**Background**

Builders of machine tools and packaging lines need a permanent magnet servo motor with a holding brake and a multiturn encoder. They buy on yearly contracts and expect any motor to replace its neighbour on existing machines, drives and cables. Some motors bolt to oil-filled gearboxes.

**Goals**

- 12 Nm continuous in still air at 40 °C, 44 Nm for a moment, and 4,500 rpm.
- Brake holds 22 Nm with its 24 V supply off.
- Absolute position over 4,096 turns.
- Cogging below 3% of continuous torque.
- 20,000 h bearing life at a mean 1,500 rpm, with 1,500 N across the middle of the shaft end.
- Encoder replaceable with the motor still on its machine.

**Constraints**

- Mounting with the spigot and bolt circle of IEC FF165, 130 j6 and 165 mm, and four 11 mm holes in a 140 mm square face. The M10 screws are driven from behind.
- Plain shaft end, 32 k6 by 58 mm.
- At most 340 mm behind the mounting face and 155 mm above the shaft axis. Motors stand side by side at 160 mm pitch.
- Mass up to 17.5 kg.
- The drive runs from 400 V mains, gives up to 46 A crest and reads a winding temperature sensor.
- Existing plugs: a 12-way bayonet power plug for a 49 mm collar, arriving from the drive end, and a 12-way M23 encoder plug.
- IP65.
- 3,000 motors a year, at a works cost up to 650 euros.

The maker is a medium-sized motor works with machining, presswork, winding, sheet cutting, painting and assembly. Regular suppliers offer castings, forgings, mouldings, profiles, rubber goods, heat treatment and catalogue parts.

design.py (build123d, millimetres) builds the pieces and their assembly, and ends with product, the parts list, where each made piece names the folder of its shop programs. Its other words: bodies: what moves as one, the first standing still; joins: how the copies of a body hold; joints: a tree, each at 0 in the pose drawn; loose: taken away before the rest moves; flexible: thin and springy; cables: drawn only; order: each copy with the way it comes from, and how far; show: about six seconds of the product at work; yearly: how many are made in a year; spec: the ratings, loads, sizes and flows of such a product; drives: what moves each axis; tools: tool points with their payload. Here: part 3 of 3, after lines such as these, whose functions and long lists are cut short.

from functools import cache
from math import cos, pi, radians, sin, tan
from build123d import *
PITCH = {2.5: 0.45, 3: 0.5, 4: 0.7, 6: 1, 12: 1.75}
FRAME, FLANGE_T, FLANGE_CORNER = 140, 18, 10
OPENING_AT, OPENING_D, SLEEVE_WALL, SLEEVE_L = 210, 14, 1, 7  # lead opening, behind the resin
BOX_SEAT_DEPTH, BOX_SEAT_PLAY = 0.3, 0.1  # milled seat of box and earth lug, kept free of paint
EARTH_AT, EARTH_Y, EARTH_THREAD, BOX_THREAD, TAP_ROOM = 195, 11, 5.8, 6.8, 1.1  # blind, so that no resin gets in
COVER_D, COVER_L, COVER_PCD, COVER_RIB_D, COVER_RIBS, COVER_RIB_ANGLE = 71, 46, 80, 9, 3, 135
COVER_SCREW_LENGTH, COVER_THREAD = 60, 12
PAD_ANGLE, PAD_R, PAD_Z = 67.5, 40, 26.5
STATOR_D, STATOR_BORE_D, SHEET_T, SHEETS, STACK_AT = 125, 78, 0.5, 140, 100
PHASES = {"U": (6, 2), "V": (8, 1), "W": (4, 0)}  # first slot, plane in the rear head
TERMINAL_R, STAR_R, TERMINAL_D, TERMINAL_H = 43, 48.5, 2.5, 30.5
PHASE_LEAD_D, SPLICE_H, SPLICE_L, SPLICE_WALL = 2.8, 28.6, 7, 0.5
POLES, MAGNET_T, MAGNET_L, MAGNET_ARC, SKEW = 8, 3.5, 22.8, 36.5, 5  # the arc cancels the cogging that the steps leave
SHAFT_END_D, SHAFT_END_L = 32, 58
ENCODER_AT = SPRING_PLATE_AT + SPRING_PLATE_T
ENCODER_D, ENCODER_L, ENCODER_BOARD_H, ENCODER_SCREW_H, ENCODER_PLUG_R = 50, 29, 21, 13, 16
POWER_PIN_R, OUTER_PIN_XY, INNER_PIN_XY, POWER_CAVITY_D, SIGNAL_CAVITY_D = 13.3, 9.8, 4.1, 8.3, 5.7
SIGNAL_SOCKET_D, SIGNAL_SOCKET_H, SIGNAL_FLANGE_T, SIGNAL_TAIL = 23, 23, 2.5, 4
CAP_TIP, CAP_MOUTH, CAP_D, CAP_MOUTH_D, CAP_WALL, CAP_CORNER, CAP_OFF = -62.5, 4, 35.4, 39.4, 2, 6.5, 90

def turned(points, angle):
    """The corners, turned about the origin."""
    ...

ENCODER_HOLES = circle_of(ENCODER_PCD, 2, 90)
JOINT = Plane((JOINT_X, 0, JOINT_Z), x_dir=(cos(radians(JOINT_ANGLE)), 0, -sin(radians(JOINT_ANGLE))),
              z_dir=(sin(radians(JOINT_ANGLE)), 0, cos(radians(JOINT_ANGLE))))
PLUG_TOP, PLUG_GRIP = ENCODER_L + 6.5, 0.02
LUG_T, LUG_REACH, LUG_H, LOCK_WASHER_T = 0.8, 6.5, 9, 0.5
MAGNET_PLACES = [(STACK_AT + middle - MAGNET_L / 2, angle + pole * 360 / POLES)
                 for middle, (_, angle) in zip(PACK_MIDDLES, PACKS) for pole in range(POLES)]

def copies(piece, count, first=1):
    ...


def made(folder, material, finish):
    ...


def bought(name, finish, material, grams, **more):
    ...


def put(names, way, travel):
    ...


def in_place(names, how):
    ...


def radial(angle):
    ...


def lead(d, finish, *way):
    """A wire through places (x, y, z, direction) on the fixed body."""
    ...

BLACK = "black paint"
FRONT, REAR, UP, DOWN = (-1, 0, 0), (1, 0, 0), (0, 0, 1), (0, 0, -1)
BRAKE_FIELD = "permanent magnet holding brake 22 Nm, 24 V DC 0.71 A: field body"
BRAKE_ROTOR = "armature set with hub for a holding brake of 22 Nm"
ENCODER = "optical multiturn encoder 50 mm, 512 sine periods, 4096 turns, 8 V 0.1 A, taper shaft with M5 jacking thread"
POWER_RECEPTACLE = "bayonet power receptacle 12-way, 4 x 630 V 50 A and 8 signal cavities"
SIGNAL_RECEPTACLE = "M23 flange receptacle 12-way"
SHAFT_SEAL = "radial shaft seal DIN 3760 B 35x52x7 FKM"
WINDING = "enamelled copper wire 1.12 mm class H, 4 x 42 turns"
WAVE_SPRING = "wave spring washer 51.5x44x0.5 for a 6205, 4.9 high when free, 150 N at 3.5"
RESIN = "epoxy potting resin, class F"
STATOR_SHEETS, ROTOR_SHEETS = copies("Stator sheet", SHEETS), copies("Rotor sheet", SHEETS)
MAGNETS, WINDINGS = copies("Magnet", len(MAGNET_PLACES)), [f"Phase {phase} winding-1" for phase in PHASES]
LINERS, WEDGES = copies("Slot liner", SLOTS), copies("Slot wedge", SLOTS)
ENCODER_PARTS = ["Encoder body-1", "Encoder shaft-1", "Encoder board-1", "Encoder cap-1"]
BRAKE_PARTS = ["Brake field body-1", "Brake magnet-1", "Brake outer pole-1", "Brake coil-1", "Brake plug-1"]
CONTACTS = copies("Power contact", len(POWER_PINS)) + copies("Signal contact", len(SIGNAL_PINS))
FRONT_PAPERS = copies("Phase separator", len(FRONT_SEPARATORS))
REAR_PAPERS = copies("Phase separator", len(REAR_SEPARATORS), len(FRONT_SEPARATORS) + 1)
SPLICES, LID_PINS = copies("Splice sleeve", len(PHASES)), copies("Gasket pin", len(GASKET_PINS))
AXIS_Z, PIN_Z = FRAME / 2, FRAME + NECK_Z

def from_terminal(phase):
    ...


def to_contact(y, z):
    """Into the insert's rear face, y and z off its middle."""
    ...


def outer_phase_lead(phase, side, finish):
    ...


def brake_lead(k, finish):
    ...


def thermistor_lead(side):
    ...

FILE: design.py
def encoder_lead(offset, finish):
    def spot(x, radius, way):
        (y, z), = turned([(radius, offset)], PAD_ANGLE)
        return x, y, AXIS_Z + z, way
    inward, top = radial(PAD_ANGLE + 180), ENCODER_AT + PLUG_TOP - 1.8
    return lead(1.8, finish, spot(top - 12, PAD_R - SIGNAL_TAIL, inward), spot(top - 6, PAD_R - SIGNAL_TAIL - 6, REAR),
                spot(top, PAD_R - SIGNAL_TAIL - 12, inward), spot(top, ENCODER_PLUG_R + 2.5, inward))


product = {
    "name": "Permanent magnet servo motor, 140 mm flange, with holding brake",
    "yearly": 3000,
    "pieces": {
        "Housing": made("housing", "aluminium 6063-T6", BLACK),
        "Front flange": made("front_flange", "aluminium A356", "aluminium"),
        "Rear shield": made("rear_shield", "aluminium A380", BLACK),
        "Encoder cover": made("encoder_cover", "aluminium 6063-T6", BLACK),
        "Encoder lid": made("encoder_lid", "aluminium A380", BLACK),
        "Box base": made("box_base", "aluminium A380", BLACK),
        "Box lid": made("box_lid", "aluminium A380", BLACK),
        "Base gasket": made("base_gasket", "rubber NBR", "black rubber"),
        "Lid gasket": made("lid_gasket", "rubber NBR", "black rubber"),
        "Stator sheet": made("stator_sheet", "electrical steel M400-50A", "steel"),
        "Rotor sheet": made("rotor_sheet", "electrical steel M400-50A", "steel"),
        "Star bridge": made("star_bridge", "copper", "copper"),
        "Shaft": made("shaft", "steel C45", "steel"),
        "Balance plate": made("balance_plate", "aluminium 6061-T6", "aluminium"),
        # The spring plate only keeps the encoder from turning: it lies flat, and its leaves bend as the shaft runs out and grows
        "Spring plate": {**made("spring_plate", "stainless spring steel 301", "stainless steel"), "flexible": True},
        "Shaft cap": made("shaft_cap", "TPE", "#e0181e plastic"),
        "Rating plate": made("rating_plate", "aluminium 5052-H32", "#26282c paint"),
        "Label": made("label", "PET", "white plastic"),
        "Slot liner": bought("slot liner, aramid paper 0.25 mm", "#efe3c0 plastic", "aramid paper", 0.6),
        "Slot wedge": bought("slot wedge, glass-filled polyester", "#d9c58a plastic", "polyester", 0.7),
        "Phase separator": bought("phase separator, aramid paper 0.3 mm", "#efe3c0 plastic", "aramid paper", 1.2, flexible=True),
        "Splice sleeve": bought("heat-shrink sleeving 175 C, 1 kV", "white plastic", "PVDF", 0.1),
        "Brake socket": bought("keyed blind-mate socket 2-way, 5 A, floating contacts", "white plastic", "PA6-GF30 V0", 1.5),
        **{f"Phase {phase} winding": bought(WINDING, "copper", "copper", 520) for phase in PHASES},
        "Front potting": bought(RESIN, "#7a4a1c plastic", "epoxy resin", 200),
        "Rear potting": bought(RESIN, "#7a4a1c plastic", "epoxy resin", 225),
        "Thermistor": bought("sleeved winding thermistor, trips at 155 C", "blue plastic", "glass", 1),
        "Magnet": bought("arc magnet NdFeB N38UH 76x69x22.8, 36.5 degrees, nickel plated", "nickel", "NdFeB", 13.9),
        # Windings, potting and band are bought as wire, resin and tape, and take their shape in place
        "Rotor band": bought("glass fibre banding tape with resin", "#d8cf9a plastic", "glass fibre tape", 16),
        "Key": bought("parallel key DIN 6885 A 10x8x22", "steel", "steel C45", 12),
        "Rotor key": bought("parallel key DIN 6885 A 6x6x70", "steel", "steel C45", 19),
        "Front bearing inner": bought("deep-groove ball bearing 6207-2RS C3 35x72x17", "steel", "bearing steel 100Cr6", 135),
        "Front bearing outer": bought("deep-groove ball bearing 6207-2RS C3 35x72x17", "steel", "bearing steel 100Cr6", 155),
        "Rear bearing inner": bought("deep-groove ball bearing 6205-2RS C3 25x52x15", "steel", "bearing steel 100Cr6", 60),
        "Rear bearing outer": bought("deep-groove ball bearing 6205-2RS C3 25x52x15", "steel", "bearing steel 100Cr6", 70),
        "Front circlip": bought("circlip DIN 471 35x1.5", "blackened steel", "spring steel", 4, flexible=True),
        "Rear circlip": bought("circlip DIN 471 25x1.2", "blackened steel", "spring steel", 2, flexible=True),
        "Wave spring": bought(WAVE_SPRING, "blackened steel", "spring steel", 2.3, flexible=True),
        "Seal case": bought(SHAFT_SEAL, "steel", "steel DC01", 14),
        "Seal lip": bought(SHAFT_SEAL, "#2a2220 rubber", "rubber FKM", 5),
        "Seal spring": bought(SHAFT_SEAL, "stainless steel", "stainless spring steel 301", 1),
        "Flange O-ring": {"bought": "ORING 120x2"},
        "Shield O-ring": {"bought": "ORING 122x2"},
        "Cover O-ring": {"bought": "ORING 62x1.5"},
        "Bearing O-ring": {"bought": "ORING 52x1.5"},
        "Power O-ring": {"bought": "ORING 37x1.5"},
        "Signal O-ring": {"bought": "ORING 21x1.5"},
        "Brake field body": bought(BRAKE_FIELD, "zinc steel", "steel", 365),
        "Brake magnet": bought(BRAKE_FIELD, "nickel", "NdFeB", 18),
        "Brake outer pole": bought(BRAKE_FIELD, "zinc steel", "steel", 330),
        "Brake coil": bought(BRAKE_FIELD, "copper", "copper", 65),
        "Brake plug": bought(BRAKE_FIELD, "black plastic", "PA6-GF30 V0", 4),
        "Brake armature": bought(BRAKE_ROTOR, "blackened steel", "steel", 170),
        "Brake spring": bought(BRAKE_ROTOR, "steel", "spring steel", 10),
        "Brake hub": bought(BRAKE_ROTOR, "aluminium", "aluminium", 120),
        "Brake shim": bought("shim ring DIN 988 35x45x0.5", "steel", "steel", 2.5),
        "Encoder body": bought(ENCODER, "aluminium", "aluminium", 80, threads=[
            {"male": False, "d": 3, "pitch": PITCH[3], "from": [x, y, 0], "to": [x, y, 7]} for x, y in ENCODER_HOLES]),
        "Encoder shaft": bought(ENCODER, "stainless steel", "stainless steel", 30),
        "Encoder board": bought(ENCODER, "#1d6b34 plastic", "FR4", 12),
        "Encoder cap": bought(ENCODER, "dark grey plastic", "PA6-GF30", 5),
        "Encoder plug": bought("keyed crimp plug 12-way, 2 mm pitch", "white plastic", "PA6", 1),
        "Signal shell": bought(SIGNAL_RECEPTACLE, BLACK, "zinc", 30),
        "Signal insert": bought(SIGNAL_RECEPTACLE, "black plastic", "PBT-GF30 V0", 7),
        "Power shell": bought(POWER_RECEPTACLE, "aluminium", "aluminium", 33),
        "Power insert": bought(POWER_RECEPTACLE, "black plastic", "PBT-GF30 V0", 50),
        "Power snap ring": bought("round wire snap ring 1.2 mm for a bore of 40, 42 across when free", "stainless steel",
                                  "stainless spring steel 301", 1, flexible=True),
        "Power contact": bought("snap-in crimp pin contact 3 mm, 630 V 50 A, for 1.5 mm2", "silver", "brass", 2.5),
        "Signal contact": bought("snap-in crimp pin contact 1.6 mm, 10 A, for 0.5 mm2", "gold", "brass", 1),
        "Earth lug": bought("crimp ring terminal M4 for 1.5 mm2, bent up", "tin", "copper", 1),
        "Earth washer": bought("serrated lock washer DIN 6798 A 4.3", "zinc steel", "spring steel", 0.1),
        "Lead sleeve": bought("silicone sleeving 14x1", "#b5482e rubber", "silicone", 0.3),
        "Dowel": {"bought": "ISO2338 4x8"},
        "Flange dowel": {"bought": "ISO2338 4x12"},
        "Gasket pin": {"bought": "ISO2338 2x6"},
        "Shield screw": {"bought": "ISO4762 M6x20", "finish": "blackened steel"},
        "Cover screw": bought("pan head machine screw DIN 7985 M4x60", "blackened steel", "steel", 6, threads=[
            {"male": True, "d": 4, "pitch": PITCH[4], "from": [0, 0, 0], "to": [0, 0, -COVER_SCREW_LENGTH]}]),
        "Brake screw": {"bought": "ISO4762 M4x16"},
        "Box screw": {"bought": "ISO4762 M4x10"},
        "Box lid screw": {"bought": "ISO4762 M4x16", "finish": "blackened steel"},
        "Earth screw": {"bought": "ISO4762 M4x6"},
        "Encoder screw": {"bought": "ISO4762 M4x12"},
        "Spring plate screw": {"bought": "ISO4762 M3x6"},
        "Receptacle screw": {"bought": "ISO4762 M2.5x8", "finish": "blackened steel"},
    },
    "bodies": {
        "stator": ["Housing-1"],
        "rotor": ["Shaft-1", *ROTOR_SHEETS, *copies("Balance plate", 2), *MAGNETS, "Rotor band-1", "Key-1", "Brake hub-1",
                  "Brake spring-1", "Brake armature-1", "Front bearing inner-1", "Rear bearing inner-1", "Front circlip-1",
                  "Rear circlip-1", *copies("Brake shim", 2), "Rotor key-1", "Encoder shaft-1", "Encoder screw-1"],
        "cap": ["Shaft cap-1"],
    },

    "joins": [
        # Thread locker holds all screws but the earth's, which has a lock washer
        # Varnish bonds both stacks; the housing is shrunk over one, and the shaft is pressed into the other
        *[[a, b, "glue"] for stack in (STATOR_SHEETS, ROTOR_SHEETS) for a, b in zip(stack, stack[1:])],
        *[[sheet, "Housing-1", "press"] for sheet in STATOR_SHEETS],
        *[[sheet, "Shaft-1", "press"] for sheet in ROTOR_SHEETS],
        *[[piece, "Rear potting-1", "glue"] for piece in (*WINDINGS, *LINERS, *WEDGES, *REAR_PAPERS, *SPLICES, "Thermistor-1", "Housing-1")],
        *[[piece, "Front potting-1", "glue"] for piece in (*WINDINGS, *FRONT_PAPERS, "Brake socket-1", "Housing-1")],
        ["Lead sleeve-1", "Housing-1", "glue"],
        *[["Star bridge-1", winding, "solder"] for winding in WINDINGS],
        *[[plate, "Shaft-1", "press"] for plate in copies("Balance plate", 2)],
        # Each magnet is glued to all the sheets under it, of which the middle one is named
        *[[name, ROTOR_SHEETS[int((distance - STACK_AT + MAGNET_L / 2) / SHEET_T)], "glue"]
          for name, (distance, _) in zip(MAGNETS, MAGNET_PLACES)],
        *[["Rotor band-1", name, "glue"] for name in MAGNETS + copies("Balance plate", 2)],
        ["Brake hub-1", "Shaft-1", "press"],
        ["Brake plug-1", "Brake outer pole-1", "glue"],
        ["Front bearing outer-1", "Front flange-1", "press"],
        ["Front bearing inner-1", "Shaft-1", "press"],
        ["Rear bearing inner-1", "Shaft-1", "press"],
        ["Front circlip-1", "Shaft-1", "snap"],
        ["Rear circlip-1", "Shaft-1", "snap"],
        ["Seal case-1", "Front flange-1", "press"],
        ["Dowel-1", "Housing-1", "press"],
        ["Flange dowel-1", "Housing-1", "press"],
        *[[pin, "Box base-1", "press"] for pin in LID_PINS],
        ["Power shell-1", "Box base-1", "press"],
        *[["Power snap ring-1", piece, "snap"] for piece in ("Power shell-1", "Box base-1")],
        *[[name, "Power insert-1", "snap"] for name in CONTACTS],
        ["Encoder plug-1", "Encoder board-1", "press"],  # a friction lock, with its contacts' springs
        ["Rating plate-1", "Housing-1", "glue"],
        ["Label-1", "Housing-1", "glue"],
    ],
    "joints": [
        {"name": "shaft", "type": "hinge", "on": "stator", "moves": "rotor", "at": [0, 0, AXIS_Z], "axis": REAR},
        # The shipping cap only sticks on the shaft's end, and is pulled off before the motor runs
        {"name": "cap", "type": "slide", "on": "rotor", "moves": "cap", "at": [0, 0, AXIS_Z], "axis": FRONT, "range": [0, CAP_OFF], "loose": True},
    ],
    # 1.29 Nm/A of crest current: 12 Nm at 10.2 A in still air, 44 Nm for a moment; the brake holds 22 Nm
    # 4500 rpm needs field weakening, or a DC link that exceeds 710 V by the loaded winding's drop; an unboosted 400 V drive stops near 3580
    # All three phases act on all the magnets, and one of each is named
    "drives": [{"joint": "shaft", "by": ["Phase U winding-1", "Magnet-1"], "rated": 12, "peak": 44, "speed": 27000, "brake": True}],
    # Supply, all from the drive in its cabinet, which also has the stop button, the contactor and the brake's relay:
    #   U, V, W: up to 505 V between lines, 10.2 A and 46 A for a moment, large contacts, 1.5 mm2 leads to the line terminals
    #   earth: large contact, green and yellow 1.5 mm2 lead to the lug, which a serrated washer joins to the housing's bare seat;
    #     the box's bare foot is screwed onto that seat, and shields, cover, lids and receptacles meet on bare machined faces
    #   brake: 24 V DC 0.71 A, two small contacts, red and black 0.5 mm2 leads, potted into the stator's notch, to the brake's socket
    #   thermistor: the drive's sensor input, two small contacts, white leads
    #   encoder: 8 V 0.1 A, sine, cosine and data, M23 receptacle, twelve wires to the keyed plug, as three bundles
    # The leads in box and cover are longer, with a loop for fitting them
    "cables": [
        lead(PHASE_LEAD_D, "brown plastic", *from_terminal("U"), (OPENING_AT + 4.4, 0, AXIS_Z + TERMINAL_R + 9, UP),
             (OPENING_AT + 4.4, 0, FRAME + 8, UP), (OPENING_AT - 17.6, 0, PIN_Z - POWER_PIN_R, FRONT), *to_contact(0, -POWER_PIN_R)),
        outer_phase_lead("V", -1, "black plastic"),
        outer_phase_lead("W", 1, "grey plastic"),
        lead(PHASE_LEAD_D, "#9ac81e plastic", (EARTH_AT, EARTH_Y - LUG_REACH, FRAME - BOX_SEAT_DEPTH + LOCK_WASHER_T + LUG_H, UP),
             (EARTH_AT - 1, EARTH_Y - LUG_REACH, PIN_Z - 8, UP), (EARTH_AT - 22, 0, PIN_Z + POWER_PIN_R, FRONT), *to_contact(0, POWER_PIN_R)),
        brake_lead(0, "red plastic"),
        brake_lead(1, "black plastic"),
        thermistor_lead(1),
        thermistor_lead(-1),
        encoder_lead(-3, "red plastic"),
        encoder_lead(0, "blue plastic"),
        encoder_lead(3, "yellow plastic"),
    ],
    "order": [
        {"group": "wound stator", "steps": [
            {"put": STATOR_SHEETS[:1]},
            *[put(sheet, REAR, 5) for sheet in STATOR_SHEETS[1:]],
            put(LINERS, REAR, 80),
            *[in_place(winding, "wound") for winding in WINDINGS],
            put(WEDGES, REAR, 110),
            *[in_place(paper, "tied") for paper in FRONT_PAPERS + REAR_PAPERS],  # tucked between the heads and laced with them
            put("Star bridge-1", REAR, 10),
            put(SPLICES, REAR, 10),  # the phase leads are brazed on first
            put("Brake socket-1", FRONT, 15),  # its leads are laid into the open notch
            put("Thermistor-1", REAR, 20)]},
        {"group": "rotor", "steps": [
            {"put": ["Shaft-1"]},
            put("Balance plate-1", REAR, 180),
            put("Rotor key-1", radial(0), 10),
            *[put(sheet, REAR, 175) for sheet in ROTOR_SHEETS],
            put("Balance plate-2", REAR, 105),
            *[put(name, radial(angle), 10) for name, (_, angle) in zip(MAGNETS, MAGNET_PLACES)],
            in_place("Rotor band-1", "wound"),
            put("Key-1", radial(0), 10),
            put(["Brake hub-1", "Brake spring-1", "Brake armature-1"], FRONT, 130),
            put("Brake shim-1", FRONT, 100),
            put(["Rear bearing inner-1", "Rear bearing outer-1"], REAR, 45),
            put("Rear circlip-1", REAR, 30)]},
        {"group": "front end", "steps": [
            {"put": ["Front flange-1"]},
            put(["Front bearing inner-1", "Front bearing outer-1"], REAR, 25),
            put("Flange O-ring-1", REAR, 40),
            put(BRAKE_PARTS, REAR, 10),
            put(copies("Brake screw", 3), REAR, 40)]},
        {"group": "drive end", "steps": [
            {"put": ["@rotor"]},
            put("@front end", FRONT, 125),
            put("Brake shim-2", FRONT, 80),
            put("Front circlip-1", FRONT, 80),
            put(["Seal case-1", "Seal lip-1", "Seal spring-1"], FRONT, 75)]},
        {"group": "rear end", "steps": [
            {"put": ["Rear shield-1"]},
            put("Wave spring-1", FRONT, 25),
            put("Bearing O-ring-1", FRONT, 15),
            put("Shield O-ring-1", FRONT, 10),
            put("Cover O-ring-1", REAR, 10)]},
        {"group": "encoder", "steps": [
            {"put": ENCODER_PARTS},
            put("Spring plate-1", FRONT, 10),
            put(copies("Spring plate screw", 2), FRONT, 10)]},
        {"group": "cover", "steps": [
            {"put": ["Encoder cover-1"]},
            put("Signal O-ring-1", radial(PAD_ANGLE), 10),
            put(["Signal shell-1", "Signal insert-1"], radial(PAD_ANGLE), 10),
            put(copies("Receptacle screw", 4), radial(PAD_ANGLE), 30)]},
        {"group": "encoder lid", "steps": [{"put": ["Encoder lid-1"]}, put("Cover O-ring-2", FRONT, 10)]},
        {"group": "power receptacle", "steps": [
            {"put": ["Power shell-1", "Power insert-1"]},
            put("Power O-ring-1", REAR, 20),
            put("Power snap ring-1", REAR, 20)]},  # a tapered sleeve closes it as the receptacle is pressed into the neck
        {"group": "box", "steps": [{"put": ["Box base-1"]}, put("@power receptacle", FRONT, 30), put(LID_PINS, JOINT.z_dir, 10)]},
        {"put": ["Housing-1"]},
        put("@wound stator", REAR, 170),
        put("Flange dowel-1", FRONT, 10),
        put("Dowel-1", REAR, 10),
        in_place("Front potting-1", "poured"),
        in_place("Rear potting-1", "poured"),
        put("Lead sleeve-1", UP, 15),  # the leads are led out through it, and get their contacts
        put("@drive end", FRONT, 260),  # the brake's plug enters its socket as the flange seats
        put(copies("Shield screw", 8), FRONT, 40),
        put("@rear end", REAR, 50),
        put(copies("Shield screw", 8, 9), REAR, 30),
        put("@encoder", REAR, 20),
        put("Encoder screw-1", REAR, 35),  # tightened once the encoder is aligned to the winding
        put(copies("Spring plate screw", 2, 3), REAR, 40),
        put("@cover", REAR, 45),
        put("Encoder plug-1", REAR, 25),
        put("@encoder lid", REAR, 10),
        put(copies("Cover screw", COVER_RIBS), REAR, 65),
        put("Earth washer-1", UP, 10),
        put("Earth lug-1", UP, 15),
        put("Earth screw-1", UP, 20),
        put("Base gasket-1", UP, 15),
        put("@box", UP, 15),
        put(copies("Box screw", 4), UP, 80),
        put(CONTACTS, REAR, 40),  # on their leads, through the open joint
        put("Lid gasket-1", JOINT.z_dir, 10),
        put("Box lid-1", JOINT.z_dir, 15),
        put(copies("Box lid screw", 2), JOINT.z_dir, 45),
        put("Rating plate-1", (0, -1, 0), 10),
        put("Label-1", UP, 10),
        put("Shaft cap-1", FRONT, CAP_OFF),
    ],
    "show": [
        {"move": {"cap": CAP_OFF}, "seconds": 0.8},
        {"move": {"shaft": 90}, "seconds": 0.6},
        {"move": {"shaft": 180}, "seconds": 0.6},
        {"move": {"shaft": 1080}, "seconds": 2, "steady": True},
        {"move": {"shaft": 0}, "seconds": 1.6},
        {"move": {"cap": 0}, "seconds": 0.8},
    ],
    # A motor has no payload: its loads are the torque and the side force below
    "tools": [{"on": "Shaft-1", "at": [-SHAFT_END_L / 2, 0, AXIS_Z], "payload_kg": 0}],
    "spec": {
        "grams": 15600,
        "volts": 400,
        "ip": 65,
        "mates": [["Front flange-1", "PCD 165"]],
        "loads": [{"on": "Shaft-1", "newtons": 1500, "way": DOWN, "at": [-SHAFT_END_L / 2, 0, AXIS_Z]},
                  {"joint": "shaft", "newton_metres": 44}],
    },
}
